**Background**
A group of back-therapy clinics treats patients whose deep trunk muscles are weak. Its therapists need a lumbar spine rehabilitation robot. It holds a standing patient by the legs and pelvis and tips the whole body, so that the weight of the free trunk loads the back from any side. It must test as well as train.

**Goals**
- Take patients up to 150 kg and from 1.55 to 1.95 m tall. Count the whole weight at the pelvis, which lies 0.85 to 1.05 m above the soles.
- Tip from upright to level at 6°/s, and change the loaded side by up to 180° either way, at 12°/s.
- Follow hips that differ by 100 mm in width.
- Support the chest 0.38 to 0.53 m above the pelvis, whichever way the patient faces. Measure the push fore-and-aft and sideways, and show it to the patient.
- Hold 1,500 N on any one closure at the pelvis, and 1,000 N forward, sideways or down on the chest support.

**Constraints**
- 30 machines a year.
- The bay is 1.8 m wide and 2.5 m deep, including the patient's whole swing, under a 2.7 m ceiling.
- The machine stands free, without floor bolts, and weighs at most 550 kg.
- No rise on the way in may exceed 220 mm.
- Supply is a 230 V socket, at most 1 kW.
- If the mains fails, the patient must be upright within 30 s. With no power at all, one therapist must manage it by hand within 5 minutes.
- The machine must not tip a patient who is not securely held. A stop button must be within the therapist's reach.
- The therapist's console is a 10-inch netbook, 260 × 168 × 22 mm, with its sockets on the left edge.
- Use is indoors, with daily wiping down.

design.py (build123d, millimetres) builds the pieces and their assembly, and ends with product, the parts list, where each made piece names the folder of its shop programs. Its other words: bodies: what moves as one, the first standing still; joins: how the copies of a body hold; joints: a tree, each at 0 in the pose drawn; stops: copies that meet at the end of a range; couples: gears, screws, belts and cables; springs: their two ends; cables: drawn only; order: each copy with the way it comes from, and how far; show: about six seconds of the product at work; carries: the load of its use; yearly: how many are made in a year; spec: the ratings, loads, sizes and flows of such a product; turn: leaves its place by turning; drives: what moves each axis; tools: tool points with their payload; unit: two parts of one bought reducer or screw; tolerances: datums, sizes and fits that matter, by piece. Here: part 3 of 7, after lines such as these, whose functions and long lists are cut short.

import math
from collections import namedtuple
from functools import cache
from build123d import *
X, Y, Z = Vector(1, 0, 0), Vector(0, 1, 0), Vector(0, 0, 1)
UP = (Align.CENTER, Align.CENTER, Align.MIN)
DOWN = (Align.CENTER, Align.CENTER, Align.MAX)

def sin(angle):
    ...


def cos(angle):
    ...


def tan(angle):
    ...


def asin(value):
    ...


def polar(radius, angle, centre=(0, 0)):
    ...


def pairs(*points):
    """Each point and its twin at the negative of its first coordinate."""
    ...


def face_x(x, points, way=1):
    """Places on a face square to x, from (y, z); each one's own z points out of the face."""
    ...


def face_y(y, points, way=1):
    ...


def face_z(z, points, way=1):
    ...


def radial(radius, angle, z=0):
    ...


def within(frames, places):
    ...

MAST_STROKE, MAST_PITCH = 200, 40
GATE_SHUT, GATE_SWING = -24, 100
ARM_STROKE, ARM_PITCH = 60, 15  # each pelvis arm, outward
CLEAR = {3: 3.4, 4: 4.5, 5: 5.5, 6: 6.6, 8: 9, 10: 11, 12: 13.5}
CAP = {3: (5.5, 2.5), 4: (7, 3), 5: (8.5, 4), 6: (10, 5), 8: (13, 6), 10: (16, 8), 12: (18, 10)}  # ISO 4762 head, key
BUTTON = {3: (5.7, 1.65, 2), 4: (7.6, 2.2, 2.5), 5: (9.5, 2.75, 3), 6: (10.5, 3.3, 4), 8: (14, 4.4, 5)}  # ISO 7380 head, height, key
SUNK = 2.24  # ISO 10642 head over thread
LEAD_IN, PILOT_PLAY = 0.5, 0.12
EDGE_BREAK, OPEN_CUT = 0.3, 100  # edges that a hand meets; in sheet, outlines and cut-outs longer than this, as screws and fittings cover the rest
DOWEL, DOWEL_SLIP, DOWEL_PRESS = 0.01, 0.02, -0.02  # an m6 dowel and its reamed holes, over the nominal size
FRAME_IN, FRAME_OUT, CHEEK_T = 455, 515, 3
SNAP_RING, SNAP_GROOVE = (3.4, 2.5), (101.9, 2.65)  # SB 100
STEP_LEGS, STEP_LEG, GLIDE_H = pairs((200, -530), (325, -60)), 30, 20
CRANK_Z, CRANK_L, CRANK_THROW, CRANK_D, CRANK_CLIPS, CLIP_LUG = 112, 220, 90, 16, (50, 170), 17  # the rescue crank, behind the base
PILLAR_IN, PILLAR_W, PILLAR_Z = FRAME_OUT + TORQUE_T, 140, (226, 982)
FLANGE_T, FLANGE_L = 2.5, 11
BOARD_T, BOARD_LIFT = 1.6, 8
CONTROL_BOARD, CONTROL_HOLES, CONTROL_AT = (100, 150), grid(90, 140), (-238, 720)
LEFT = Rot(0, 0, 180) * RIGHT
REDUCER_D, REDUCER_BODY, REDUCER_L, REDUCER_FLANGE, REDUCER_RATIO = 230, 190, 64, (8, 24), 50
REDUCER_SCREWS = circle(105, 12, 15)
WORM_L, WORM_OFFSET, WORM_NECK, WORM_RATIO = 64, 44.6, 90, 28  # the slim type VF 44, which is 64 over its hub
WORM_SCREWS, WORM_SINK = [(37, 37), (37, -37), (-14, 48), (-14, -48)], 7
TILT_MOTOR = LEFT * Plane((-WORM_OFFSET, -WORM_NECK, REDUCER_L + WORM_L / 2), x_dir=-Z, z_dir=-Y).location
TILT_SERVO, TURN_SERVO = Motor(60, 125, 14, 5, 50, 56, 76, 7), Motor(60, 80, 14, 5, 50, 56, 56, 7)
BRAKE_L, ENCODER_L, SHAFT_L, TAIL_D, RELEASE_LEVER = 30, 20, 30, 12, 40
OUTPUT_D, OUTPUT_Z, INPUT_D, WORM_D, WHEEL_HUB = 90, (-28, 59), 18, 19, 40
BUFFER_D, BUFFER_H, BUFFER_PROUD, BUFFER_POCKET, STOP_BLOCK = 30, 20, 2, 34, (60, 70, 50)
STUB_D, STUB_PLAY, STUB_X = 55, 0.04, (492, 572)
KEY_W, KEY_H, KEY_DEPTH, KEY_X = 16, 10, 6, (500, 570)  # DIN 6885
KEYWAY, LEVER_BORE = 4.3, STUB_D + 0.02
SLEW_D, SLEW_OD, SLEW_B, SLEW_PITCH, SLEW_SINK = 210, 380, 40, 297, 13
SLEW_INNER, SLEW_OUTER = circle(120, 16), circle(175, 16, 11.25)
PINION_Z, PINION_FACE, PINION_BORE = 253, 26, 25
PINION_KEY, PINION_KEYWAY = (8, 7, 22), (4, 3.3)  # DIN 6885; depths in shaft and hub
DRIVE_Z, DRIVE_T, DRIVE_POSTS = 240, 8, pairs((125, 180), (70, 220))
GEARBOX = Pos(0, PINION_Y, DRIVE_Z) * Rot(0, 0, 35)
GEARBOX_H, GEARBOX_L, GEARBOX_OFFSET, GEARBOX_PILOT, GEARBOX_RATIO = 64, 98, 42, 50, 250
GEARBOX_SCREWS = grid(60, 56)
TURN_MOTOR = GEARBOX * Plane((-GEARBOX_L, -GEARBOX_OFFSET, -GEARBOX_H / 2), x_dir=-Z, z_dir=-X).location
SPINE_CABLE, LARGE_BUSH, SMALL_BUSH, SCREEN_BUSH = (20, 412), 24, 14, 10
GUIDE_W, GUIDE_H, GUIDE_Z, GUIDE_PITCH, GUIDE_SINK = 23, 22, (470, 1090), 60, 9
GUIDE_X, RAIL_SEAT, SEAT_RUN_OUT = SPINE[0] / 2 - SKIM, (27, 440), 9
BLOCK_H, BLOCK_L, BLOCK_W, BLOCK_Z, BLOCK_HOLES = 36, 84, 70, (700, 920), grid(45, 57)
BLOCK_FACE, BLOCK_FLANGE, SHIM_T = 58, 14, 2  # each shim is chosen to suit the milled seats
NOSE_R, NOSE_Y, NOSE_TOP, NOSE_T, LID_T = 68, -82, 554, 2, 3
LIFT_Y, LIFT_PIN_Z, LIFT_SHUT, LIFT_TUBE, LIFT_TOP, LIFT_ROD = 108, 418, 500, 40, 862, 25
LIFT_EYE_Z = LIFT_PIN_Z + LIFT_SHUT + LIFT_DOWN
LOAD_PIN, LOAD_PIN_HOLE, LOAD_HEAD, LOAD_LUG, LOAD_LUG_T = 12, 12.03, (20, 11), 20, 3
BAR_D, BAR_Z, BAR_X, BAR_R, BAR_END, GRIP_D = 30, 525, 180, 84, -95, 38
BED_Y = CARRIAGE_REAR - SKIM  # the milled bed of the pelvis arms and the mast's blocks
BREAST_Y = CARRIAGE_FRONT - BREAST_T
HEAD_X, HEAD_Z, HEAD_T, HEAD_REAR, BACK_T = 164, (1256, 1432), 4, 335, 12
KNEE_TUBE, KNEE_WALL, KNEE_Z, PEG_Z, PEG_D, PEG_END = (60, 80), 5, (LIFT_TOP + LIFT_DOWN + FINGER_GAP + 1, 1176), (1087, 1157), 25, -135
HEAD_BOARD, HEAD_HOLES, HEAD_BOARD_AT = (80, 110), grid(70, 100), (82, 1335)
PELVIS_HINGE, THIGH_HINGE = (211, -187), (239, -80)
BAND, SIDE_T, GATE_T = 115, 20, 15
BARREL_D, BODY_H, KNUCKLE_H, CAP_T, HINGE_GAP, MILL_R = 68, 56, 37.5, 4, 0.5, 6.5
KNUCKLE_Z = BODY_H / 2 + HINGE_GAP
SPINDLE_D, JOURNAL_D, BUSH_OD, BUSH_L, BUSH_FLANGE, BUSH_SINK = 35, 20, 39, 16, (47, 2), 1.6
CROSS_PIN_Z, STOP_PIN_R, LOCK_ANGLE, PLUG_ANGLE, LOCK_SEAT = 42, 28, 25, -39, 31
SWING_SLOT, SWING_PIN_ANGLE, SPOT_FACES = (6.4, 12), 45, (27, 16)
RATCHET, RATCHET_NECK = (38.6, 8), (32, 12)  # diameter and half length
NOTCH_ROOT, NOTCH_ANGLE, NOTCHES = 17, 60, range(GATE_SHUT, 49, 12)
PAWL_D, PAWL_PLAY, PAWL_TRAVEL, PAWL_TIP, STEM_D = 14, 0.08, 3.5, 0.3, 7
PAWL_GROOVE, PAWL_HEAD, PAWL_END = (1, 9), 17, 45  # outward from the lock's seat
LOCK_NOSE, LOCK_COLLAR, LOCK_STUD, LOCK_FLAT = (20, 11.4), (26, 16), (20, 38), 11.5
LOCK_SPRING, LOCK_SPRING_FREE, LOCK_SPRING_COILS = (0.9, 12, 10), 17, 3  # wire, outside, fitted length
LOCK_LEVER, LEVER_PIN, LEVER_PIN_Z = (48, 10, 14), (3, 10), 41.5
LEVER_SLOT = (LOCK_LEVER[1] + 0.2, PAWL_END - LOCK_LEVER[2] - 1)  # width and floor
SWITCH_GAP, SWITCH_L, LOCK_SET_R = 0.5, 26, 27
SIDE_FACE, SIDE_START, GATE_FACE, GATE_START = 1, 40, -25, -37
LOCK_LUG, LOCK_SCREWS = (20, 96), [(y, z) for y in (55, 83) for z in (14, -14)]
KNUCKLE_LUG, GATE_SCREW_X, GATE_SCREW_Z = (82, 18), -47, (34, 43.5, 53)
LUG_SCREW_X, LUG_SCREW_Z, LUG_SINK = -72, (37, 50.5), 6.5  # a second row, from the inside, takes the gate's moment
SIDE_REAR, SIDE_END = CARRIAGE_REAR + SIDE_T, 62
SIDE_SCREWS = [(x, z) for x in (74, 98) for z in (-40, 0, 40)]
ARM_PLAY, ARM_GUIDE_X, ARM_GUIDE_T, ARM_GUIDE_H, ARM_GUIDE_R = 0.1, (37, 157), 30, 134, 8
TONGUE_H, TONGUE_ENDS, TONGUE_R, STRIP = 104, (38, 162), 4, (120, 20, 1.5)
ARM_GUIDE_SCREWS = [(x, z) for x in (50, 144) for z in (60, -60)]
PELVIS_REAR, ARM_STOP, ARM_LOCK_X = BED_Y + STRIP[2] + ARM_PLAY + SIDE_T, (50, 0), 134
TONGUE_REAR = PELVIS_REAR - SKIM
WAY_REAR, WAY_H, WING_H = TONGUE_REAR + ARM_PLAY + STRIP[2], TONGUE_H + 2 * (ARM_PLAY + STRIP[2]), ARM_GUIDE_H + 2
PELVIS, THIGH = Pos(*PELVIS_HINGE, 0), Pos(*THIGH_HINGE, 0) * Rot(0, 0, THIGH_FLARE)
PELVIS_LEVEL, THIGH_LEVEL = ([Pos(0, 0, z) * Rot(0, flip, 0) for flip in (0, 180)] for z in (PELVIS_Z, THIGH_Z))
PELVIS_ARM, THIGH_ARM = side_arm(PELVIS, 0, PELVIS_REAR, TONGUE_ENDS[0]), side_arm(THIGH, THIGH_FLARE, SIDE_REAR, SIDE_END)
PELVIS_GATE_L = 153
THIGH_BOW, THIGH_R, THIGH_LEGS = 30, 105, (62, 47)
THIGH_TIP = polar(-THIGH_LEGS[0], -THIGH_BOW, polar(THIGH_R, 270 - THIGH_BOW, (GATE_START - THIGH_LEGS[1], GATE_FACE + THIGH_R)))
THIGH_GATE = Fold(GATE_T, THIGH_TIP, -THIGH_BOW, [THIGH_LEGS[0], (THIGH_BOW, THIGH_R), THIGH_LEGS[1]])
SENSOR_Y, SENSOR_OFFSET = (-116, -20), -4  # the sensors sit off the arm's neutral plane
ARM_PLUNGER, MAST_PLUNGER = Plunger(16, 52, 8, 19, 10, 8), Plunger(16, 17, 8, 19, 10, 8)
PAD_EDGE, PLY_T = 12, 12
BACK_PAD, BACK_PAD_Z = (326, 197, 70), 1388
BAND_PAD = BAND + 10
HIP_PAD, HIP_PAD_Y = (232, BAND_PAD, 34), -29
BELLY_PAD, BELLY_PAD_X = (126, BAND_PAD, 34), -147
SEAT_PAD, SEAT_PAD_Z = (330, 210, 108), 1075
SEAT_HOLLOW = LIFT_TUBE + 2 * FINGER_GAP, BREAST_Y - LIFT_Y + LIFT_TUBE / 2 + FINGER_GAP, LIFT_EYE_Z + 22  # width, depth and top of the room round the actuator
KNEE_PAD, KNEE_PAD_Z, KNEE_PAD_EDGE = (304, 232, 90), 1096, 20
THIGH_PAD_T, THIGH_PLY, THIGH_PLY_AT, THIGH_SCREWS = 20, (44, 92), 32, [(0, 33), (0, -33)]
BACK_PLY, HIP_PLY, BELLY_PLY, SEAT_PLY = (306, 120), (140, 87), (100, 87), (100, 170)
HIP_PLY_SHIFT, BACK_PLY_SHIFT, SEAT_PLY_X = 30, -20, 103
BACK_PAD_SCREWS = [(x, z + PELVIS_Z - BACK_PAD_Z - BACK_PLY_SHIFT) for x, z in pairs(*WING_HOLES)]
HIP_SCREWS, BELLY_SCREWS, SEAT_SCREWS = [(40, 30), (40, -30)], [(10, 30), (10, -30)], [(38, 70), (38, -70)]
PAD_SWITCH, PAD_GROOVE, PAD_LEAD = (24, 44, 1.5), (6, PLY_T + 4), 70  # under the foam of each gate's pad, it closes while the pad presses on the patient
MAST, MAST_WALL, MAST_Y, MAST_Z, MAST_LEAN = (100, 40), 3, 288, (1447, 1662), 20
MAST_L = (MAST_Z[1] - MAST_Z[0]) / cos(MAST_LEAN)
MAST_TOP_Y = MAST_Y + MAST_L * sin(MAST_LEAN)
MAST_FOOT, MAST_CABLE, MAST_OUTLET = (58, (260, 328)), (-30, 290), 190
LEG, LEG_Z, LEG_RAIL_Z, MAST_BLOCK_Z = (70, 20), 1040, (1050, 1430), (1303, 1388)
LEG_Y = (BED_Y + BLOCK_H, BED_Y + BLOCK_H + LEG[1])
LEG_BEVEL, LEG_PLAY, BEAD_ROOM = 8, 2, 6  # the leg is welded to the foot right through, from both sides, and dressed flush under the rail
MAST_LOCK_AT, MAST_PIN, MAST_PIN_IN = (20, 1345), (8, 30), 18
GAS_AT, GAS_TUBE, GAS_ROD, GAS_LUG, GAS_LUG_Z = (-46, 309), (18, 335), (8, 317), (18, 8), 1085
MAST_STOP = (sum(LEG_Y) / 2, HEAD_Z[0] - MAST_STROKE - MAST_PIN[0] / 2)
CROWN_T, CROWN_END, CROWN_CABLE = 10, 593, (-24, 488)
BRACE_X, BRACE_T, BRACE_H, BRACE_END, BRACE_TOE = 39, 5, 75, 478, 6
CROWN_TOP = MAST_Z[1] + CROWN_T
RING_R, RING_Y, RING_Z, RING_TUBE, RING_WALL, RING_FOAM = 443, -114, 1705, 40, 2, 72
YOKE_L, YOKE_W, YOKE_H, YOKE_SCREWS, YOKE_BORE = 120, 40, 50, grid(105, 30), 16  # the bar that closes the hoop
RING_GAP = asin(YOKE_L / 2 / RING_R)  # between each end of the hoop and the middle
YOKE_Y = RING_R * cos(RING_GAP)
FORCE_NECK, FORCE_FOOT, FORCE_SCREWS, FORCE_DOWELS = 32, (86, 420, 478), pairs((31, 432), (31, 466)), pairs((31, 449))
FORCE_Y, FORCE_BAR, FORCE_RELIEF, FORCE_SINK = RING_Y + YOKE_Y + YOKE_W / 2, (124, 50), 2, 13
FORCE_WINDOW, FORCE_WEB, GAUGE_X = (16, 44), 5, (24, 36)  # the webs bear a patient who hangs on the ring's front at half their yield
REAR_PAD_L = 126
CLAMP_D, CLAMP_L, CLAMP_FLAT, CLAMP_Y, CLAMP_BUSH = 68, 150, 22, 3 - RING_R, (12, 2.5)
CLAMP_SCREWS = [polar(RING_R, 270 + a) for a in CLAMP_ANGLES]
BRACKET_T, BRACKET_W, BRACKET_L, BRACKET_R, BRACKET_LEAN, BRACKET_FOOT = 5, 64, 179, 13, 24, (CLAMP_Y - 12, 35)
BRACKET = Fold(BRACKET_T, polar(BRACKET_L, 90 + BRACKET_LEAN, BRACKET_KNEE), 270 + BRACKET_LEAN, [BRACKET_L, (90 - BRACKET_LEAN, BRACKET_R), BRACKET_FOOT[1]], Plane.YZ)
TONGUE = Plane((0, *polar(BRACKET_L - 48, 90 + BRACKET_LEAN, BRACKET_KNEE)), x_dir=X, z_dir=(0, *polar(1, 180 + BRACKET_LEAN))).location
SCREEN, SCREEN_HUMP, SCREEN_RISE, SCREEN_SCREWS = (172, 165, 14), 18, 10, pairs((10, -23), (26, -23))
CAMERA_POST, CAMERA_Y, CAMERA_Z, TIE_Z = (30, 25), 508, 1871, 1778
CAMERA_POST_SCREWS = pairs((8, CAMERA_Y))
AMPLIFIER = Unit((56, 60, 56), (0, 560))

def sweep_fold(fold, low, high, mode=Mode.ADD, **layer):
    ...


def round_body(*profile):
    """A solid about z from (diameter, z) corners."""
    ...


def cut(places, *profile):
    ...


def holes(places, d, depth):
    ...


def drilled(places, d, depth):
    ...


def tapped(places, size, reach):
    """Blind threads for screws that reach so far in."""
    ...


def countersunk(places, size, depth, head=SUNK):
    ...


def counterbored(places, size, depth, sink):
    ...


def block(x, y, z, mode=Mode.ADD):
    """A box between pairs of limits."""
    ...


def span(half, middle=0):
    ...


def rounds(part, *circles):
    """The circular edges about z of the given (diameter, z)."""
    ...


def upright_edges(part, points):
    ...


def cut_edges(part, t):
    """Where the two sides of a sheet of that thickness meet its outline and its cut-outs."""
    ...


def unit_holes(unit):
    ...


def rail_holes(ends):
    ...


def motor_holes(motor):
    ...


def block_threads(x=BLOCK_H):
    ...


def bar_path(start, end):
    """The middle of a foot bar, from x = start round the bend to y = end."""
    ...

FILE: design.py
def make_knee_tube():
    w, d = KNEE_TUBE
    with BuildPart() as tube:
        with BuildSketch(Plane.XY.offset(KNEE_Z[0])):
            with Locations((0, BREAST_Y - d / 2)):
                RectangleRounded(w, d, 2 * KNEE_WALL)
                RectangleRounded(w - 2 * KNEE_WALL, d - 2 * KNEE_WALL, KNEE_WALL, mode=Mode.SUBTRACT)
        extrude(amount=KNEE_Z[1] - KNEE_Z[0])
        holes(face_x(w / 2, [(LIFT_Y, LIFT_EYE_Z)]), LOAD_PIN_HOLE, w)
        holes(face_x(-w / 2, [(LIFT_Y + LOAD_LUG, LIFT_EYE_Z)], -1), 5, KNEE_WALL)
    return tube.part


@cache
def make_knee_peg():
    with BuildPart() as peg:
        with BuildSketch():
            Circle(PEG_D / 2)
            Circle(PEG_D / 2 - 3, mode=Mode.SUBTRACT)
        extrude(amount=BREAST_Y - KNEE_TUBE[1] - PEG_END)
    return peg.part


@cache
def make_arm_guide():
    rear = BED_Y + ARM_GUIDE_T
    with BuildPart() as guide:
        block(ARM_GUIDE_X, (BED_Y, rear), span(ARM_GUIDE_H / 2))
        fillet(guide.edges().filter_by(Axis.Y), ARM_GUIDE_R)
        block(ARM_GUIDE_X, (BED_Y, WAY_REAR), span(WAY_H / 2), Mode.SUBTRACT)
        with BuildSketch(Plane.XZ.offset(-rear)):
            with Locations((ARM_STOP[0] + ARM_STROKE / 2, ARM_STOP[1])):
                SlotCenterToCenter(ARM_STROKE, CAP[6][0] + 0.4)  # its ends stop the arm
        extrude(amount=ARM_GUIDE_T, mode=Mode.SUBTRACT)
        holes(face_y(rear, ARM_GUIDE_SCREWS), CLEAR[8], ARM_GUIDE_T)
        holes(face_y(rear, [(ARM_LOCK_X, 0)]), ARM_PLUNGER.thread + 0.5, ARM_GUIDE_T)
    return guide.part


@cache
def make_slide_strip():
    """Its steel back on z = 0."""
    with BuildPart() as strip:
        Box(*STRIP, align=UP)
        chamfer(strip.edges().filter_by(Axis.Y).group_by(Axis.Z)[-1], LEAD_IN)
    return strip.part


def strip_places(y, z, way):
    """A strip and its twin across the arm's middle, on both sides."""
    return within(PELVIS_LEVEL, [Plane((sum(ARM_GUIDE_X) / 2, y, s * z), x_dir=X, z_dir=(0, way.Y, s * way.Z)).location for s in (1, -1)])


# ================================================================ clamps
def hip_pad():
    """The middle of the pad's back on the right pelvis arm; its x points to the rear."""
    return Plane((PELVIS_HINGE[0] + SIDE_FACE - SIDE_T, HIP_PAD_Y, 0), x_dir=Y, z_dir=-X).location


def belly_pad():
    return Plane((BELLY_PAD_X, GATE_FACE + GATE_T, 0), x_dir=X, z_dir=Y).location


def hip_screws():
    return within([hip_pad() * Pos(HIP_PLY_SHIFT, 0)], face_z(-SIDE_T, HIP_SCREWS, -1))


def belly_screws():
    return within([belly_pad()], face_z(-GATE_T, BELLY_SCREWS, -1))


def thigh_ply():
    return Plane((*polar(GATE_T, 90 - THIGH_BOW, polar(THIGH_PLY_AT, -THIGH_BOW, THIGH_TIP)), 0), x_dir=(*polar(1, -THIGH_BOW), 0), z_dir=(*polar(1, 90 - THIGH_BOW), 0)).location


def thigh_pad_screws():
    return within([thigh_ply()], face_z(-GATE_T, THIGH_SCREWS, -1))


def gate_screws():
    return face_y(GATE_FACE, [(GATE_SCREW_X, s * z) for s in (1, -1) for z in GATE_SCREW_Z], -1)


def lug_screws(y):
    return face_y(y, [(LUG_SCREW_X, s * z) for s in (1, -1) for z in LUG_SCREW_Z])


def on_arm_edge(ys, way, offset=0):
    return face_z(way * BAND / 2, [(PELVIS_HINGE[0] + SIDE_FACE - SIDE_T / 2 + offset, y) for y in ys], way)


def clamp_arm(fold, hinge):
    with BuildPart() as arm:
        sweep_fold(fold, *span(BAND / 2))
        holes(within([hinge], face_x(SIDE_FACE, LOCK_SCREWS)), 8, SIDE_T)
    return arm.part


def make_right_pelvis_arm():
    """The tongue is milled to its thickness from its rear face, whatever the plate's own; the front face is milled flat where it runs into the bend."""
    root = TONGUE_ENDS[1]
    with BuildPart() as arm:
        add(clamp_arm(PELVIS_ARM, PELVIS))
        chamfer([e for e in cut_edges(arm, SIDE_T) if e.center().X > TONGUE_ENDS[0] + 1], EDGE_BREAK)
        with BuildSketch(Plane.XZ.offset(-PELVIS_REAR)):
            for s, side in ((1, Align.MIN), (-1, Align.MAX)):
                with Locations((root, s * TONGUE_H / 2)):
                    RectangleRounded(root, BAND, TONGUE_R, align=(Align.MAX, side))
        extrude(amount=SIDE_T, mode=Mode.SUBTRACT)
        with BuildSketch():
            with Locations((root - TONGUE_R + SEAT_RUN_OUT, TONGUE_REAR)):
                RectangleRounded(root, 2 * SIDE_T, SEAT_RUN_OUT, align=(Align.MAX, Align.MIN))
            with Locations((root + SEAT_RUN_OUT, PELVIS_REAR - SIDE_T)):
                RectangleRounded(root, 2 * SIDE_T, SEAT_RUN_OUT, align=Align.MAX)
        extrude(amount=BAND, both=True, mode=Mode.SUBTRACT)
        chamfer(arm.edges().filter_by(Axis.Z).group_by(Axis.X)[0], 1)
        countersunk(hip_screws(), 4, SIDE_T, 2)
        drilled(face_y(TONGUE_REAR, [(ARM_LOCK_X - out, 0) for out in range(0, ARM_STROKE + 1, ARM_PITCH)]), ARM_PLUNGER.pin + 0.5, ARM_PLUNGER.travel)
        tapped(face_y(TONGUE_REAR, [ARM_STOP]), 6, 8)
    return arm.part


def make_left_pelvis_arm():
    with BuildPart() as arm:
        add(make_right_pelvis_arm())
        tapped(on_arm_edge(SENSOR_Y, 1, SENSOR_OFFSET), 6, 10)
    return arm.part


@cache
def make_thigh_arm():
    with BuildPart() as arm:
        add(clamp_arm(THIGH_ARM, THIGH))
        chamfer(cut_edges(arm, SIDE_T), EDGE_BREAK)
        countersunk(face_y(SIDE_REAR, SIDE_SCREWS), 8, SIDE_T)
    return arm.part

@cache
def make_lock_body():
    r, face = BARREL_D / 2, SIDE_FACE - SIDE_T
    inner = face - LOCK_LUG[0]
    with BuildPart() as body:
        with BuildSketch() as outline:
            Circle(r)
            Polygon((face, 0), (face, LOCK_LUG[1]), (inner, LOCK_LUG[1]), (inner, 32), (inner + 11, 16), align=None)
            fillet([v for v in outline.vertices() if abs(math.hypot(v.X, v.Y) - r) < 0.01 and v.Y > 1], MILL_R)
        extrude(amount=BODY_H / 2, both=True)
        holes(face_z(BODY_H / 2, [(0, 0)]), BUSH_OD, BODY_H)
        for s in (1, -1):
            holes(face_z(s * BODY_H / 2, [(0, 0)], s), BUSH_FLANGE[0] + 1, BUSH_SINK)
            drilled(face_z(s * BODY_H / 2, [polar(STOP_PIN_R, SWING_PIN_ANGLE)], s), 6, 13)
        counterbored(face_x(inner, LOCK_SCREWS, -1), 8, LOCK_LUG[0], 8.5)
        for angle, spot, d in zip((LOCK_ANGLE, PLUG_ANGLE), SPOT_FACES, (LOCK_NOSE[0], 10)):
            cut([radial(r, angle)], (spot, 0), (spot, LOCK_SEAT - r), (d, LOCK_SEAT - r), (d, -22), (0, -22))
        holes(face_z(BODY_H / 2, [polar(LOCK_SET_R, LOCK_ANGLE)]), 4, BODY_H / 2)
    return body.part


@cache
def make_knuckle():
    r, face = BARREL_D / 2, GATE_FACE + GATE_T
    with BuildPart() as knuckle:
        with BuildSketch() as outline:
            Circle(r)
            with Locations((0, face)):
                Rectangle(*KNUCKLE_LUG, align=(Align.MAX, Align.MIN))
            fillet([v for v in outline.vertices() if abs(math.hypot(v.X, v.Y) - r) < 0.01 and v.X < 0], MILL_R)
            Circle(JOURNAL_D / 2, mode=Mode.SUBTRACT)
        extrude(amount=KNUCKLE_H)
        with BuildSketch():
            SlotArc(Edge.make_circle(STOP_PIN_R, start_angle=SWING_PIN_ANGLE - GATE_SWING, end_angle=SWING_PIN_ANGLE - GATE_SHUT), SWING_SLOT[0])
        extrude(amount=SWING_SLOT[1], mode=Mode.SUBTRACT)
        chamfer(rounds(knuckle, (JOURNAL_D, 0), (JOURNAL_D, KNUCKLE_H)), LEAD_IN)
        holes(face_y(face, [(GATE_SCREW_X, z - KNUCKLE_Z) for z in GATE_SCREW_Z], -1), 5, KNUCKLE_LUG[1])
        counterbored(face_y(face + KNUCKLE_LUG[1], [(LUG_SCREW_X, z - KNUCKLE_Z) for z in LUG_SCREW_Z]), 6, KNUCKLE_LUG[1], LUG_SINK)
        drilled([radial(r, 90, CROSS_PIN_Z - KNUCKLE_Z)], 8, 60)
    return knuckle.part


@cache
def make_lower_knuckle():
    with BuildPart() as knuckle:
        add(make_knuckle())
        mirror(about=Plane.XY, mode=Mode.REPLACE)
    return knuckle.part


@cache
def make_spindle():
    end, d, journal = KNUCKLE_Z + KNUCKLE_H - 0.2, SPINDLE_D - 0.04, JOURNAL_D - 0.02
    corners = [RATCHET, (RATCHET_NECK[0], RATCHET[1]), RATCHET_NECK, (d, RATCHET_NECK[1]), (d, KNUCKLE_Z), (journal, KNUCKLE_Z), (journal, end), (0, end)]
    with BuildPart() as spindle:
        add(round_body(*corners, *[(across, -z) for across, z in corners[::-1]]))
        chamfer(rounds(spindle, (d, KNUCKLE_Z), (d, -KNUCKLE_Z), (journal, end), (journal, -end)), LEAD_IN)
        with BuildSketch():
            for shut in NOTCHES:
                root = polar(NOTCH_ROOT, LOCK_ANGLE - shut)
                Polygon(root, polar(4, LOCK_ANGLE - shut, root), polar(5, LOCK_ANGLE - shut + NOTCH_ANGLE, root), align=None)
        extrude(amount=RATCHET[1], both=True, mode=Mode.SUBTRACT)
        for s in (1, -1):
            holes([radial(journal / 2, 90, s * CROSS_PIN_Z)], 8, journal)
            tapped(face_z(s * end, [(0, 0)], s), 6, 12)
    return spindle.part


@cache
def make_lock_plunger():
    """The pawl's sleeve, outward from its seat; the slot guides the lever, which keeps the pawl from turning."""
    nose, collar, floor = LOCK_NOSE[0] - 0.03, LOCK_COLLAR[0], PAWL_HEAD + LOCK_SPRING[2]
    with BuildPart() as sleeve:
        add(round_body((PAWL_D, -LOCK_NOSE[1]), (nose, -LOCK_NOSE[1]), (nose, 0), (collar, 0), LOCK_COLLAR, (LOCK_STUD[0], LOCK_COLLAR[1]), LOCK_STUD,
                       (STEM_D + 0.2, LOCK_STUD[1]), (STEM_D + 0.2, floor), (PAWL_D, floor)))
        chamfer(rounds(sleeve, (nose, -LOCK_NOSE[1]), LOCK_COLLAR, LOCK_STUD), LEAD_IN)
        block(span(collar), (LOCK_FLAT, collar), (0, LOCK_COLLAR[1]), Mode.SUBTRACT)
        block(span(collar), span(LEVER_SLOT[0] / 2), (LEVER_SLOT[1], LOCK_STUD[1]), Mode.SUBTRACT)
        holes(face_y(LOCK_FLAT, [(0, PAWL_GROOVE[1])]), 8, LOCK_FLAT)  # M8 x 1 for the switch, IEC 60947-5-2
        holes(face_x(-LOCK_NOSE[0] / 2, [(0, LOCK_SET_R - LOCK_SEAT)], -1), 5, 1)  # seat of the set screw
    return sleeve.part


@cache
def make_lock_pawl():
    """The switch sees the land beyond the groove only while the tooth is at the bottom of a notch."""
    d, root, stem, stop = PAWL_D - PAWL_PLAY, NOTCH_ROOT - LOCK_SEAT, STEM_D - 0.02, PAWL_HEAD + LOCK_SPRING[2] - PAWL_TRAVEL
    with BuildPart() as pawl:
        add(round_body((0, root + PAWL_TIP), (d, root + PAWL_TIP), (d, PAWL_GROOVE[0]), (10, PAWL_GROOVE[0]), (10, PAWL_GROOVE[1]), (d, PAWL_GROOVE[1]), (d, PAWL_HEAD),
                       (9.5, PAWL_HEAD), (9.5, stop), (stem, stop), (stem, PAWL_END), (0, PAWL_END)))
        chamfer(rounds(pawl, (stem, PAWL_END)), LEAD_IN)
        block(span(d), (-d, 0), (root, -LOCK_NOSE[1]), Mode.SUBTRACT)
        with BuildSketch(Plane.YZ):
            Polygon((0, root), (d, root), (d, root + d / tan(NOTCH_ANGLE)), align=None)
        extrude(amount=d, both=True, mode=Mode.SUBTRACT)
        holes(face_y(STEM_D / 2, [(0, LEVER_PIN_Z)]), LEVER_PIN[0], STEM_D)
    return pawl.part


@cache
def make_lock_lever():
    length, width, height = LOCK_LEVER
    with BuildPart() as lever:
        with BuildSketch(Plane.XZ):
            with Locations((-STEM_D, PAWL_END - height)):
                RectangleRounded(length, height, 3, align=Align.MIN)
        extrude(amount=width / 2, both=True)
        holes(face_z(PAWL_END, [(0, 0)]), STEM_D, height)
        holes(face_y(width / 2, [(0, LEVER_PIN_Z)]), LEVER_PIN[0], width)
    return lever.part


@cache
def make_lock_spring():
    wire, outside, length = LOCK_SPRING
    return make_ring(outside - 2 * wire, outside, length)


@cache
def make_hinge_cap():
    with BuildPart() as cap:
        Cylinder(BARREL_D / 2, CAP_T, align=UP)
        chamfer(rounds(cap, (BARREL_D, CAP_T)), 1)
        countersunk(face_z(CAP_T, [(0, 0)]), 6, CAP_T)
    return cap.part


@cache
def make_pelvis_gate():
    with BuildPart() as gate:
        block((GATE_START - PELVIS_GATE_L, GATE_START), (GATE_FACE, GATE_FACE + GATE_T), span(BAND / 2))
        holes(gate_screws(), CLEAR[5], GATE_T)
        tapped(lug_screws(GATE_FACE + GATE_T), 6, 8.5)
        countersunk(belly_screws(), 4, GATE_T, 2)
    return gate.part


@cache
def make_thigh_gate():
    with BuildPart() as gate:
        sweep_fold(THIGH_GATE, *span(BAND / 2))
        holes(gate_screws(), CLEAR[5], GATE_T)
        tapped(lug_screws(GATE_FACE + GATE_T), 6, 8.5)
        countersunk(thigh_pad_screws(), 4, GATE_T, 2)
    return gate.part


# ================================================================ pads: routed foam with a sprayed vinyl skin
def ply_outline(size, play=0):
    with BuildSketch() as outline:
        RectangleRounded(size[0] + 2 * play, size[1] + 2 * play, 10 + play)
    return outline.sketch


def ply(size, screws):
    with BuildPart() as board:
        extrude(ply_outline(size), PLY_T)
        holes(face_z(PLY_T, screws), 3, PLY_T)
    return board.part


def make_back_ply():
    return ply(BACK_PLY, BACK_PAD_SCREWS)


@cache
def make_hip_ply():
    return ply(HIP_PLY, HIP_SCREWS)


@cache
def make_belly_ply():
    return ply(BELLY_PLY, BELLY_SCREWS)


@cache
def make_seat_ply():
    return ply(SEAT_PLY, SEAT_SCREWS)


@cache
def make_thigh_ply():
    return ply(THIGH_PLY, THIGH_SCREWS)


def cushion(size, corner, board, places):
    """A pad with a rounded face, and pockets for its boards in the back."""
    with BuildPart() as pad:
        with BuildSketch():
            RectangleRounded(size[0], size[1], corner)
        extrude(amount=size[2])
        fillet(pad.edges().group_by(Axis.Z)[-1], PAD_EDGE)
        for place in places:
            extrude(ply_outline(board, 0.3).moved(Pos(*place)), PLY_T, mode=Mode.SUBTRACT)
    return pad.part


def pad_switch_room(board):
    """A recess over the board, and a groove for the switch's lead towards the hinge."""
    extrude(ply_outline(PAD_SWITCH, 0.5).moved(board * Pos(0, 0, PLY_T)), PAD_SWITCH[2], mode=Mode.SUBTRACT)
    with BuildSketch() as groove:
        with Locations((PAD_SWITCH[0] / 2 + PAD_LEAD / 2, 0)):
            SlotCenterToCenter(PAD_LEAD, PAD_GROOVE[0])
    extrude(groove.sketch.moved(board), PAD_GROOVE[1], mode=Mode.SUBTRACT)


def make_back_pad():
    return cushion(BACK_PAD, 20, BACK_PLY, [(0, BACK_PLY_SHIFT)])


@cache
def make_belly_pad():
    with BuildPart() as pad:
        add(cushion(BELLY_PAD, 13, BELLY_PLY, [(0, 0)]))
        pad_switch_room(Location())
    return pad.part


@cache
def make_hip_pad():
    lug = PELVIS_HINGE[1] + LOCK_LUG[1] + 1 - HIP_PAD_Y
    with BuildPart() as pad:
        add(cushion(HIP_PAD, 13, HIP_PLY, [(HIP_PLY_SHIFT, 0)]))
        with BuildSketch():
            with Locations((lug + 6, 0)):
                RectangleRounded(100, BODY_H + 2, 7, align=(Align.MAX, Align.CENTER))  # over the lock's lug
        extrude(amount=LOCK_LUG[0] + 0.5, mode=Mode.SUBTRACT)
    return pad.part


def make_seat_pad():
    with BuildPart() as pad:
        add(cushion(SEAT_PAD, 20, SEAT_PLY, pairs((SEAT_PLY_X, 0))))
        block(span(KNEE_TUBE[0] / 2 + 1), span(SEAT_PAD[1]), (0, KNEE_TUBE[1] + 1), Mode.SUBTRACT)
        with BuildSketch():
            with Locations((0, SEAT_HOLLOW[2] - SEAT_PAD_Z)):
                RectangleRounded(SEAT_HOLLOW[0], SEAT_PAD[1], 12, align=(Align.CENTER, Align.MAX))
        extrude(amount=SEAT_HOLLOW[1], mode=Mode.SUBTRACT)
        holes(face_z(SEAT_PAD[2], [(0, z - SEAT_PAD_Z) for z in PEG_Z]), PEG_D + 10, SEAT_PAD[2])
    return pad.part


def make_knee_pad():
    length, height, width = KNEE_PAD
    with BuildPart() as pad:
        with BuildSketch() as outline:
            Rectangle(length, height, align=(Align.MAX, Align.CENTER))
            fillet(outline.vertices().group_by(Axis.Y)[-1], 42)
            fillet(outline.vertices().group_by(Axis.Y)[0], KNEE_PAD_EDGE + 2)
        extrude(amount=width / 2, both=True)
        fillet(pad.edges().group_by(Axis.Z)[0] + pad.edges().group_by(Axis.Z)[-1], KNEE_PAD_EDGE)
        drilled(face_x(0, [(z - KNEE_PAD_Z, 0) for z in PEG_Z]), PEG_D - 1, BREAST_Y - SEAT_PAD[2] - PEG_END + 2)
    return pad.part


@cache
def make_thigh_pad():
    fold = THIGH_GATE._replace(legs=THIGH_GATE.legs[:2])
    with BuildPart() as pad:
        sweep_fold(fold, *span(BAND_PAD / 2), outer=GATE_T, inner=GATE_T + THIGH_PAD_T)
        fillet(pad.edges().filter_by(Axis.Z).group_by(Axis.X)[1] + pad.edges().filter_by(Axis.Z).group_by(Axis.X)[-1].sort_by(Axis.Y)[-1:], 10)
        extrude(ply_outline(THIGH_PLY, 0.3).moved(thigh_ply()), PLY_T, mode=Mode.SUBTRACT)
        pad_switch_room(thigh_ply())
    return pad.part


# ================================================================ mast, ring and screen
def make_mast_leg():
    x, z = MAST_LOCK_AT
    with BuildPart() as leg:
        block(span(LEG[0] / 2), LEG_Y, (LEG_Z, HEAD_Z[1]))
        chamfer(leg.edges().filter_by(Axis.X).group_by(Axis.Z)[-1], LEG_BEVEL)  # double bevel, ISO 9692-1
        chamfer([e for e in leg.edges() if e.center().Z < HEAD_Z[1] - 2 * LEG_BEVEL], EDGE_BREAK)
        holes(face_y(LEG_Y[0], rail_holes(LEG_RAIL_Z), -1), 6, LEG[1])
        drilled(face_y(LEG_Y[1], [(x, z - drop) for drop in range(0, MAST_STROKE + 1, MAST_PITCH)]), MAST_PLUNGER.pin + 1, 10)
        chamfer(leg.edges().filter_by(GeomType.CIRCLE).group_by(Axis.Y)[-1], EDGE_BREAK)
        drilled(face_x(LEG[0] / 2, [MAST_STOP]), MAST_PIN[0], MAST_PIN_IN)
    return leg.part


def make_mast_foot():
    thickness = MAST_Z[0] - HEAD_Z[1]
    with BuildPart() as foot:
        block(span(MAST_FOOT[0]), MAST_FOOT[1], (HEAD_Z[1], MAST_Z[0]))
        fillet(foot.edges().filter_by(Axis.Z), 6)
        holes(face_z(MAST_Z[0], [GAS_AT]), 6, thickness)
        holes(face_z(MAST_Z[0], [MAST_CABLE]), SCREEN_BUSH, thickness)
    return foot.part


def mast_outlet():
    return face_y(MAST[1] / 2, [(CROWN_CABLE[0], MAST_OUTLET)])


def make_mast():
    """Box tube along z, with both ends cut level."""
    level = (0, -sin(MAST_LEAN), cos(MAST_LEAN))
    with BuildPart() as tube:
        with BuildSketch(Plane.XY.offset(-20)):
            RectangleRounded(*MAST, 2 * MAST_WALL)
            RectangleRounded(MAST[0] - 2 * MAST_WALL, MAST[1] - 2 * MAST_WALL, MAST_WALL, mode=Mode.SUBTRACT)
        extrude(amount=MAST_L + 40)
        split(bisect_by=Plane((0, 0, 0), z_dir=level))
        split(bisect_by=Plane((0, 0, MAST_L), z_dir=level), keep=Keep.BOTTOM)
        holes(mast_outlet(), SMALL_BUSH, MAST_WALL)
    return tube.part


@cache
def make_crown_brace():
    wall, top = MAST_TOP_Y + MAST[1] / 2 / cos(MAST_LEAN), MAST_Z[1]
    heel = wall - BRACE_H * tan(MAST_LEAN), top - BRACE_H
    with BuildPart() as brace:
        with BuildSketch(Plane.YZ):
            Polygon(heel, polar(BRACE_TOE, -MAST_LEAN, heel), (BRACE_END, top - BRACE_TOE), (BRACE_END, top), (wall, top), align=None)
        extrude(amount=BRACE_T, dir=X)
    return brace.part


def amplifier_place():
    return Pos(*AMPLIFIER.at, CROWN_TOP) * Rot(0, 0, 90)


def make_crown_plate():
    with BuildPart() as crown:
        block(span(MAST[0] / 2 + 4), (MAST_TOP_Y - MAST[1] / 2 - 5, CROWN_END), (MAST_Z[1], CROWN_TOP))
        fillet(crown.edges().filter_by(Axis.Z), 8)
        holes(face_z(CROWN_TOP, FORCE_SCREWS), 10, CROWN_T)
        holes(face_z(CROWN_TOP, FORCE_DOWELS), 10 + DOWEL_PRESS, CROWN_T)
        holes(face_z(CROWN_TOP, [CROWN_CABLE]), SMALL_BUSH, CROWN_T)
        holes(face_z(CROWN_TOP, CAMERA_POST_SCREWS), CLEAR[5], CROWN_T)
        holes(within([amplifier_place()], face_z(0, unit_holes(AMPLIFIER))), 4, CROWN_T)
    return crown.part


def tube_channel(z):
    """The groove that the ring's tube lies in, about the ring's centre."""
    with BuildSketch(Plane.XY.offset(z)) as groove:
        Circle(RING_R + RING_TUBE / 2 + 0.2)
        Circle(RING_R - RING_TUBE / 2 - 0.2, mode=Mode.SUBTRACT)
    return groove.sketch


def make_force_block():
    """A T whose bar is two parallel springs. Four gauges at the ends of their webs, as a full bridge, give the force fore and aft and cancel heat; two on the neck give the force across."""
    height, rear, foot = span(YOKE_H / 2), FORCE_Y + FORCE_BAR[1], FORCE_FOOT[1:]
    front, sole = FORCE_Y + FORCE_RELIEF, CROWN_TOP - RING_Z
    with BuildPart() as sensor:
        block(span(FORCE_BAR[0] / 2), (FORCE_Y, rear), height)
        block(span(FORCE_NECK / 2), (rear, foot[0]), height)
        block(span(FORCE_FOOT[0] / 2), foot, height)
        fillet(upright_edges(sensor, pairs((FORCE_NECK / 2, rear), (FORCE_NECK / 2, foot[0]))), 8)
        block(span(FORCE_FOOT[0] / 2), foot, (sole, 0))
        with BuildSketch():
            with Locations((0, front)):
                RectangleRounded(2 * FORCE_WINDOW[1] + 4, 20, 8, align=(Align.CENTER, Align.MAX))
            with Locations(*pairs((sum(FORCE_WINDOW) / 2, (front + rear) / 2))):
                RectangleRounded(FORCE_WINDOW[1] - FORCE_WINDOW[0], rear - front - 2 * FORCE_WEB, 5)
        extrude(amount=YOKE_H / 2, both=True, mode=Mode.SUBTRACT)
        holes(face_y(rear, YOKE_SCREWS), CLEAR[10], FORCE_BAR[1])
        holes(face_y(foot[1], [(0, 0)]), YOKE_BORE, foot[1] - FORCE_Y)  # screen cable
        counterbored(face_z(YOKE_H / 2, FORCE_SCREWS), 10, YOKE_H / 2 - sole, FORCE_SINK)
        drilled(face_z(sole, FORCE_DOWELS, -1), 10 + DOWEL_SLIP, 22)
    return sensor.part


def make_ring_yoke():
    front, rear = YOKE_Y - YOKE_W / 2, YOKE_Y + YOKE_W / 2
    with BuildPart() as yoke:
        with BuildSketch():
            Polygon(*[(s * y * tan(RING_GAP), y) for s, y in ((1, front), (1, rear), (-1, rear), (-1, front))], align=None)
        extrude(amount=YOKE_H / 2, both=True)
        tapped(face_y(rear, YOKE_SCREWS), 10, 15)
        drilled(face_y(rear, [(0, 0)]), YOKE_BORE, YOKE_W / 2 + 6)  # screen cable
        holes(face_x(YOKE_L, [(YOKE_Y, 0)]), SCREEN_BUSH, YOKE_L)
    return yoke.part


def make_ring_tube():
    with BuildPart() as ring:
        with BuildSketch(Plane((*polar(RING_R, 90 + RING_GAP), 0), x_dir=(*polar(1, 90 + RING_GAP), 0), z_dir=(*polar(1, 180 + RING_GAP), 0))):
            Circle(RING_TUBE / 2)
            Circle(RING_TUBE / 2 - RING_WALL, mode=Mode.SUBTRACT)
        revolve(axis=Axis.Z, revolution_arc=360 - 2 * RING_GAP)
        holes(face_z(RING_TUBE / 2 + 1, CLAMP_SCREWS), CLAMP_BUSH[0] + 0.2, RING_TUBE + 2)
        holes(face_z(RING_TUBE / 2 + 1, [(0, -RING_R)]), SCREEN_BUSH, 8)
    return ring.part


@cache
def make_clamp_bush():
    """Welded through the hoop, so that the clamp's screw bears on solid steel."""
    d, wall = CLAMP_BUSH
    with BuildPart() as bush:
        with BuildSketch():
            Circle(d / 2)
            Circle(d / 2 - wall, mode=Mode.SUBTRACT)
        extrude(amount=RING_TUBE / 2 + CLAMP_FLAT)
    return bush.part


def make_neck_pad():
    """Along x, with a pocket from the rear for the yoke."""
    with BuildPart() as pad:
        Cylinder(RING_FOAM / 2, REAR_PAD_L, rotation=(0, 90, 0))
        block(span(REAR_PAD_L), (-YOKE_W / 2 - 1, RING_FOAM), span(YOKE_H / 2), Mode.SUBTRACT)
    return pad.part


def make_screen_clamp():
    with BuildPart() as clamp:
        with Locations((0, CLAMP_Y, 0)):
            Cylinder(CLAMP_D / 2, CLAMP_L, rotation=(0, 90, 0))
        split(bisect_by=Plane.XY.offset(CLAMP_FLAT), keep=Keep.BOTTOM)
        extrude(tube_channel(-RING_TUBE / 2), CLAMP_D, mode=Mode.SUBTRACT)
        tapped(face_z(-RING_TUBE / 2, CLAMP_SCREWS), 6, 8)
    return clamp.part


def make_screen_bracket():
    with BuildPart() as bracket:
        sweep_fold(BRACKET, *span(BRACKET_W / 2))
        block(span(CLAMP_L / 2), (BRACKET_FOOT[0] + 2, sum(BRACKET_FOOT)), (CLAMP_FLAT, CLAMP_FLAT + BRACKET_T))
        holes(face_z(CLAMP_FLAT + BRACKET_T, CLAMP_SCREWS), CLEAR[6], BRACKET_T)
        holes(face_z(CLAMP_FLAT + BRACKET_T, [(0, -RING_R)]), SCREEN_BUSH, BRACKET_T)
        holes(within([TONGUE], face_z(0, SCREEN_SCREWS)), CLEAR[4], BRACKET_T)
    return bracket.part


def make_camera_post():
    height = CAMERA_Z - CROWN_TOP
    with BuildPart() as post:
        with BuildSketch():
            RectangleRounded(*CAMERA_POST, 2)
        extrude(amount=height)
        tapped(face_z(0, [(x, 0) for x, _ in CAMERA_POST_SCREWS], -1), 5, 10)
        tapped(face_z(height, [(0, 0)]), 6, 12)
    return post.part


def circuit_board(size, mounts):
    with BuildPart() as board:
        with BuildSketch():
            Rectangle(*size)
            with Locations(*mounts):
                Circle(1.6, mode=Mode.SUBTRACT)
        extrude(amount=BOARD_T)
    return board.part


def make_control_board():
    return circuit_board(CONTROL_BOARD, CONTROL_HOLES)


def make_head_board():
    return circuit_board(HEAD_BOARD, HEAD_HOLES)


# ================================================================ standard parts
def hexagon(across, low, high, mode=Mode.ADD):
    with BuildSketch(Plane.XY.offset(low)) as outline:
        RegularPolygon(across / 2, 6, major_radius=False)
    extrude(outline.sketch, high - low, mode=mode)


def shank(d, length):
    tip = min(0.6, d / 10)
    return (0, -length), (d - 2 * tip, -length), (d, tip - length)


@cache
def make_cap_screw(d, length):
    head, key = CAP[d]
    with BuildPart() as screw:
        add(round_body(*shank(d, length), (d, 0), (head, 0), (head, 0.9 * d), (head - 0.2 * d, d), (0, d)))
        hexagon(key, 0.45 * d, d, Mode.SUBTRACT)
    return screw.part


@cache
def make_button_screw(d, length):
    head, height, key = BUTTON[d]
    with BuildPart() as screw:
        with BuildSketch(Plane.XZ):
            with BuildLine():
                Polyline((0.4 * d, height), (0, height), *[(w / 2, z) for w, z in shank(d, length)], (d / 2, 0), (head / 2, 0), (head / 2, 0.15 * height))
                RadiusArc((head / 2, 0.15 * height), (0.4 * d, height), -0.6 * head)
            make_face()
        revolve(axis=Axis.Z)
        hexagon(key, 0.4 * height, height, Mode.SUBTRACT)
    return screw.part


@cache
def make_sunk_screw(d, length):
    with BuildPart() as screw:
        add(round_body(*shank(d, length), (d, (1 - SUNK) * d / 2), (SUNK * d, 0), (0, 0)))
        hexagon(round(0.64 * d * 2) / 2, -0.44 * d, 0, Mode.SUBTRACT)
    return screw.part


@cache
def make_wood_screw(d, length):
    with BuildPart() as screw:
        add(round_body((0, -length), (0.3, -length), (d, 1.2 * d - length), (d, -d / 2), (2 * d, 0), (0, 0)))
        for turn in (0, 90):
            Box(d, d / 5, 0.8 * d, rotation=(0, 0, turn), mode=Mode.SUBTRACT)
    return screw.part


@cache
def make_set_screw(d, length):
    with BuildPart() as screw:
        add(round_body(*shank(d, length), (d, 0), (0, 0)))
        hexagon(d / 2, -0.39 * d, 0, Mode.SUBTRACT)
    return screw.part


@cache
def make_dowel(d, length):
    with BuildPart() as dowel:
        Cylinder(d / 2, length, align=UP)
        chamfer(dowel.edges().filter_by(GeomType.CIRCLE), d / 10)
    return dowel.part


@cache
def make_spring_pin(d, length):
    wall = d / 5
    with BuildPart() as pin:
        Cylinder(d / 2, length, align=DOWN)
        chamfer(pin.edges().filter_by(GeomType.CIRCLE), wall, wall / 2)
        Cylinder(d / 2 - wall, length, align=DOWN, mode=Mode.SUBTRACT)
        block(span(0.3 * wall), (-d, 0), (-length, 0), Mode.SUBTRACT)
    return pin.part


@cache
def make_nut(d, across, height):
    with BuildPart() as nut:
        hexagon(across, 0, height)
        add(round_body((d, 0), (across, 0), (1.2 * across, height / 4), (1.2 * across, 0.75 * height), (across, height), (d, height)), mode=Mode.INTERSECT)
    return nut.part


@cache
def make_ring(bore, outside, height):
    """Spacers, shims and bearing rings."""
    with BuildPart() as ring:
        Cylinder(outside / 2, height, align=UP)
        Cylinder(bore / 2, height, align=UP, mode=Mode.SUBTRACT)
    return ring.part


@cache
def make_circlip(seat, edge, thickness):
    """From the floor of its groove to its free edge."""
    width = (edge - seat) / 2
    eyes = pairs(polar((seat + edge) / 4, asin(3 * width / (seat + edge)) * 1.6 - 90))
    with BuildPart() as clip:
        with BuildSketch():
            Circle(edge / 2)
            Circle(seat / 2, mode=Mode.SUBTRACT)
            Rectangle(width + 0.2, seat + edge, align=(Align.CENTER, Align.MAX), mode=Mode.SUBTRACT)
            with Locations(*eyes):
                Circle(width / 4, mode=Mode.SUBTRACT)
        extrude(amount=thickness)
    return clip.part


@cache
def make_snap_ring():
    with BuildPart() as ring:
        add(make_ring(SNAP_GROOVE[0] - 2 * SNAP_RING[0], SNAP_GROOVE[0], SNAP_RING[1]))
        block(span(6), (-SNAP_GROOVE[0], 0), (0, SNAP_RING[1]), Mode.SUBTRACT)
    return ring.part


@cache
def make_key(width, height, length):
    with BuildPart() as key:
        with BuildSketch():
            SlotOverall(length, width)
        extrude(amount=height)
    return key.part


@cache
def make_bush():
    with BuildPart() as bush:
        add(round_body((SPINDLE_D, BUSH_FLANGE[1]), BUSH_FLANGE, (BUSH_FLANGE[0], 0), (BUSH_OD, 0), (BUSH_OD, BUSH_FLANGE[1] - BUSH_L), (SPINDLE_D, BUSH_FLANGE[1] - BUSH_L)))
    return bush.part


@cache
def make_levelling_foot():
    with BuildPart() as foot:
        add(round_body((0, 0), (60, 0), (60, 5), (30, 16), (16, 16), (16, 85), (0, 85)))
        hexagon(19, 16, 24)
    return foot.part


@cache
def make_step_glide():
    plug = STEP_LEG - 2 * CHEEK_T
    with BuildPart() as glide:
        add(round_body((0, 0), (38, 0), (38, 5), (24, 8), (10, 8), (10, GLIDE_H), (0, GLIDE_H)))
        for across, corner, low, high in ((STEP_LEG, 2 * CHEEK_T, GLIDE_H - 4, GLIDE_H), (plug, CHEEK_T, GLIDE_H, GLIDE_H + 25)):
            with BuildSketch(Plane.XY.offset(low)):
                RectangleRounded(across, across, corner)
            extrude(amount=high - low)
    return glide.part


def make_crank():
    """Its socket at z = 0."""
    with BuildPart() as crank:
        add(round_body((0, 0), (CRANK_D - 2, 0), (CRANK_D, 1), (CRANK_D, CRANK_L), (0, CRANK_L)))
        hexagon(10.2, 0, 16, Mode.SUBTRACT)
        with BuildSketch(Plane.XY.offset(CRANK_L)):
            SlotCenterPoint((CRANK_THROW / 2, 0), (0, 0), 20)
        extrude(amount=6)
        with Locations((CRANK_THROW, 0, CRANK_L + 6)):
            Cylinder(9, 80, align=UP)
    return crank.part


@cache
def make_crank_clip():
    """The crank lies along y, and the screw stands at +x."""
    with BuildPart() as clip:
        with BuildSketch(Plane.XZ):
            with Locations((-5, 0)):
                Rectangle(CLIP_LUG + 10, FLANGE_T, align=Align.MIN)
            Rectangle(6, CRANK_D, align=(Align.CENTER, Align.MIN))
            with Locations((0, CRANK_D)):
                Circle(CRANK_D / 2 + 1.5)
                Circle(CRANK_D / 2, mode=Mode.SUBTRACT)
                Rectangle(CRANK_D - 1, CRANK_D, align=(Align.CENTER, Align.MIN), mode=Mode.SUBTRACT)
        extrude(amount=6, both=True)
        holes(face_z(FLANGE_T, [(CLIP_LUG, 0)]), CLEAR[4], FLANGE_T)
    return clip.part


@cache
def make_buffer():
    with BuildPart() as buffer:
        add(round_body((0, -20), (8, -20), (8, 0), (BUFFER_D, 0), (BUFFER_D, BUFFER_H), (0, BUFFER_H)))
        fillet(rounds(buffer, (BUFFER_D, BUFFER_H)), 2)
    return buffer.part


def make_slewing_outer():
    with BuildPart() as ring:
        add(make_ring(SLEW_PITCH + 0.1, SLEW_OD, SLEW_B))
        chamfer(rounds(ring, (SLEW_OD, 0), (SLEW_OD, SLEW_B)), 1)
        counterbored(face_z(0, SLEW_OUTER, -1), 12, SLEW_B, SLEW_SINK)
    return ring.part


def make_slewing_inner():
    with BuildPart() as ring:
        add(make_ring(SLEW_D, SLEW_PITCH, SLEW_B))
        chamfer(rounds(ring, (SLEW_D, 0), (SLEW_D, SLEW_B)), 1)
        holes(face_z(SLEW_B, SLEW_INNER), 12, SLEW_B)
    return ring.part


def guide_outline(play):
    with BuildSketch() as outline:
        Rectangle(GUIDE_H + play, GUIDE_W + 2 * play, align=(Align.MIN, Align.CENTER))
        with Locations(*[(10, s * (GUIDE_W / 2 + play)) for s in (1, -1)]):
            RegularPolygon(3.2, 4, mode=Mode.SUBTRACT)  # ball tracks
    return outline.sketch


@cache
def make_guide_rail(ends):
    with BuildPart() as rail:
        extrude(guide_outline(0).moved(Pos(0, 0, ends[0])), ends[1] - ends[0])
        counterbored(face_x(GUIDE_H, rail_holes(ends)), 6, GUIDE_H, GUIDE_SINK)
    return rail.part


@cache
def make_guide_block():
    with BuildPart() as carriage:
        block((5.5, BLOCK_H - 1), span(23.5), span(BLOCK_L / 2))
        block((BLOCK_H - BLOCK_FLANGE, BLOCK_H), span(BLOCK_W / 2), span(BLOCK_FACE / 2))
        extrude(guide_outline(0.05), BLOCK_L, both=True, mode=Mode.SUBTRACT)
        holes(block_threads(), 8, BLOCK_FLANGE)
    return carriage.part


@cache
def make_plunger_body(plunger):
    d, length, stud, across, pin, _ = plunger
    with BuildPart() as body:
        add(round_body(*shank(d, length), (d, stud), (0, stud)))
        hexagon(across, 0, 8)
        holes(face_z(stud, [(0, 0)]), pin + 0.06, length + stud)
    return body.part


@cache
def make_plunger_knob(plunger):
    with BuildPart() as knob:
        add(round_body(*shank(plunger.pin, plunger.length + plunger.travel), (plunger.pin, plunger.stud), (19, plunger.stud), (19, 20), (31, 26), (31, 37), (0, 37)))
        fillet(rounds(knob, (31, 37)), 7)
    return knob.part


def make_gas_tube():
    d, length = GAS_TUBE
    with BuildPart() as tube:
        add(round_body((0, 10), (6, 10), (6, 0), (d, 0), (d, -length), (0, -length)))
        holes(face_z(-length, [(0, 0)], -1), GAS_ROD[0] + 0.1, length - 15)
    return tube.part


def make_gas_rod():
    return round_body(*shank(6, 16), (6, 0), (GAS_ROD[0], 0), GAS_ROD, (0, GAS_ROD[1]))


@cache
def make_ring_sleeve():
    """Slit along its underside, opened over the hoop and glued shut."""
    with BuildPart() as sleeve:
        with BuildSketch(Plane((0, -RING_R, 0), x_dir=-Y, z_dir=X)):
            Circle(RING_FOAM / 2)
            Circle(RING_TUBE / 2, mode=Mode.SUBTRACT)
        revolve(axis=Axis.Z, revolution_arc=180)
        for half, y in ((CLAMP_L / 2, -2 * RING_R), (REAR_PAD_L / 2, 2 * RING_R)):
            block(span(half + 0.2), (0, y), span(RING_FOAM), Mode.SUBTRACT)
    return sleeve.part


@cache
def make_bar_grip():
    with BuildPart() as grip:
        with BuildSketch(Plane((NOSE_R + 12, LIFT_Y, 0), z_dir=X)):
            Circle(GRIP_D / 2)
            Circle(BAR_D / 2, mode=Mode.SUBTRACT)
        sweep(path=bar_path(NOSE_R + 12, BAR_END))
        with Locations(face_y(BAR_END, [(BAR_X, 0)], -1)[0]):
            Cylinder(GRIP_D / 2, 9, align=UP)
        fillet(grip.edges().group_by(Axis.Y)[0], 8)
    return grip.part

# ================================================================ drives, as sold
def keyed(d, width, proud, low, high, mode=Mode.ADD):
    """A shaft with its key, or the bore that takes it."""
    with BuildSketch(Plane.XY.offset(low)) as outline:
        Circle(d / 2)
        Rectangle(d / 2 + proud, width, align=(Align.MIN, Align.CENTER))
    extrude(outline.sketch, high - low, mode=mode)


def make_reducer():
    room, (low, high), floor = OUTPUT_D + 0.1, REDUCER_FLANGE, OUTPUT_Z[1]
    with BuildPart() as case:
        add(round_body((room, low), (REDUCER_D, low), (REDUCER_D, high), (REDUCER_BODY, high), (REDUCER_BODY, REDUCER_L - 8), (REDUCER_BODY - 16, REDUCER_L),
                       (INPUT_D + 0.1, REDUCER_L), (INPUT_D + 0.1, floor + 2.2), (40, floor + 2.2), (40, floor + 0.1), (room, floor + 0.1)))
        holes(face_z(high, REDUCER_SCREWS), 8, high - low)
        holes(face_z(REDUCER_L, WORM_SCREWS), 6, 15)
    return case.part


def make_reducer_output():
    floor = STUB_X[1] - PILLAR_IN  # seats on the trunnion's end
    with BuildPart() as hub:
        add(round_body((0, OUTPUT_Z[0]), (OUTPUT_D, OUTPUT_Z[0]), (OUTPUT_D, OUTPUT_Z[1]), (0, OUTPUT_Z[1])))
        holes(face_z(OUTPUT_Z[0], [(0, 0)], -1), STUB_D, floor - OUTPUT_Z[0])
        holes(face_z(OUTPUT_Z[1], [(0, 0)]), 12, OUTPUT_Z[1] - floor)
        block(span(STUB_D / 2 + KEYWAY), span(KEY_W / 2), (OUTPUT_Z[0], floor), Mode.SUBTRACT)
    return hub.part


def make_reducer_input():
    with BuildPart() as shaft:
        low = OUTPUT_Z[1] + 0.1
        add(round_body((0, low), (39, low), (39, low + 2), (INPUT_D, low + 2), (INPUT_D, REDUCER_L + 2), (0, REDUCER_L + 2)))
        keyed(INPUT_D, 6, 2.5, REDUCER_L + 2, REDUCER_L + WORM_L - 10)
    return shaft.part


def worm_body(play, neck, motor):
    """Along z from the motor's flange."""
    return round_body((0, 0), (motor.shaft + 12 + play, 0), (motor.shaft + 12 + play, -SHAFT_L - 6 - play / 2), (WORM_D + play, -SHAFT_L - 6 - play / 2), (WORM_D + play, -neck - 28 - play / 2), (0, -neck - 28 - play / 2))


def make_worm(neck, motor):
    with BuildPart() as worm:
        add(worm_body(0, neck, motor))
        keyed(motor.shaft, motor.key, motor.key / 2 - 0.2, -SHAFT_L - 2, 0, Mode.SUBTRACT)
    return worm.part


def make_tilt_worm():
    """Its far end is a hexagon: if battery or drive fail, the crank or a cordless driver turns it while the brake is held open, 350 turns from level to upright."""
    with BuildPart() as worm:
        add(make_worm(WORM_NECK, TILT_SERVO))
        with Locations((0, 0, -WORM_NECK)):
            Cylinder(TAIL_D / 2, 57, align=DOWN)
        hexagon(10, -WORM_NECK - 72, -WORM_NECK - 57)
    return worm.part


def motor_flange(motor, mount, neck):
    """A gearbox's neck, with the room for its worm and the threads for its motor."""
    with Locations(mount):
        Box(motor.frame, motor.frame, 10, align=DOWN)
        Cylinder(motor.shaft / 2 + 14, neck, align=DOWN)
        add(worm_body(0.1, neck, motor), mode=Mode.SUBTRACT)
    holes([mount], motor.pilot + 0.05, 3.5)
    holes(within([mount], face_z(0, motor_holes(motor))), 5, 10)


def wheel_body(play, offset, low, high):
    d, hub, (under, over) = 2 * offset - WORM_D - 1 + play, WHEEL_HUB + play, span(10 + play / 2, (low + high) / 2)
    return round_body((0, low), (hub, low), (hub, under), (d, under), (d, over), (hub, over), (hub, high), (0, high))


def make_worm_gearbox():
    top = REDUCER_L + WORM_L
    with BuildPart() as case:
        block((-WORM_OFFSET - 27, 50), span(56), (REDUCER_L, top))
        fillet(case.edges().filter_by(Axis.Z), 14)
        motor_flange(TILT_SERVO, LEFT.inverse() * TILT_MOTOR, WORM_NECK)
        add(wheel_body(0.1, WORM_OFFSET, REDUCER_L, top), mode=Mode.SUBTRACT)
        holes([LEFT.inverse() * TILT_MOTOR], TAIL_D + 0.1, 2 * WORM_NECK)
        counterbored(face_z(top, WORM_SCREWS), 6, WORM_L, WORM_SINK)
    return case.part


def make_worm_wheel():
    with BuildPart() as wheel:
        add(wheel_body(0, WORM_OFFSET, REDUCER_L + 1, REDUCER_L + WORM_L - 1))
        keyed(INPUT_D, 6, 2.8, REDUCER_L, REDUCER_L + WORM_L, Mode.SUBTRACT)
    return wheel.part


def make_turn_gearbox():
    with BuildPart() as case:
        block(span(46), (-GEARBOX_OFFSET - 24, 43), (-GEARBOX_H, 0))
        fillet(case.edges().filter_by(Axis.Z), 8)
        Cylinder(GEARBOX_PILOT / 2 - 0.02, DRIVE_T - 2, align=UP)
        motor_flange(TURN_SERVO, GEARBOX.inverse() * TURN_MOTOR, GEARBOX_L)
        add(wheel_body(0.1, GEARBOX_OFFSET, -GEARBOX_H - DRIVE_T, DRIVE_T), mode=Mode.SUBTRACT)
        holes(face_z(0, GEARBOX_SCREWS), 6, 15)
    return case.part


def pinion_key():
    return radial(PINION_BORE / 2 - PINION_KEYWAY[0], 0, PINION_Z + PINION_FACE / 2 - DRIVE_Z)


def make_turn_output():
    seat = PINION_Z - DRIVE_Z
    groove, d = seat + PINION_FACE, PINION_BORE - 0.02
    with BuildPart() as shaft:
        add(wheel_body(0, GEARBOX_OFFSET, -GEARBOX_H + 1, -1))
        add(round_body((0, -1), (32, -1), (32, seat), (d, seat), (d, groove), (23.9, groove), (23.9, groove + 1.3), (d, groove + 1.3), (d, groove + 3), (d - 1, groove + 3.5), (0, groove + 3.5)))
        with Locations(pinion_key()):
            add(make_key(*PINION_KEY), mode=Mode.SUBTRACT)
    return shaft.part


@cache
def make_stator(motor):
    with BuildPart() as stator:
        with BuildSketch():
            RectangleRounded(motor.frame, motor.frame, 4)
        extrude(amount=motor.flange)
        Cylinder(motor.body / 2, motor.length, align=UP)
        add(round_body((motor.shaft + 14, 0), (motor.pilot, 0), (motor.pilot, -3), (motor.shaft + 14, -3)))
        block(span(14), (0, motor.body / 2 + 12), (motor.length - 34, motor.length - 4))  # power socket
        add(round_body((0, 0), (motor.shaft + 0.1, 0), (motor.shaft + 0.1, 12), (motor.frame / 2 + 1, 12), (motor.frame / 2 + 1, motor.length - 12), (TAIL_D + 0.1, motor.length - 12), (TAIL_D + 0.1, motor.length), (0, motor.length)), mode=Mode.SUBTRACT)
        holes(face_z(motor.flange, motor_holes(motor)), CLEAR[5], motor.flange)
    return stator.part


@cache
def make_rotor(motor):
    end = motor.length + BRAKE_L + ENCODER_L
    with BuildPart() as rotor:
        add(round_body((0, -1), (motor.shaft, -1), (motor.shaft, 12.1), (motor.frame / 2, 12.1), (motor.frame / 2, motor.length - 12.1), (TAIL_D, motor.length - 12.1), (TAIL_D, end), (0, end)))
        keyed(motor.shaft, motor.key, motor.key / 2 - 0.5, -SHAFT_L, -1)
    return rotor.part


@cache
def make_brake(motor):
    return make_ring(TAIL_D + 0.1, motor.brake, BRAKE_L)
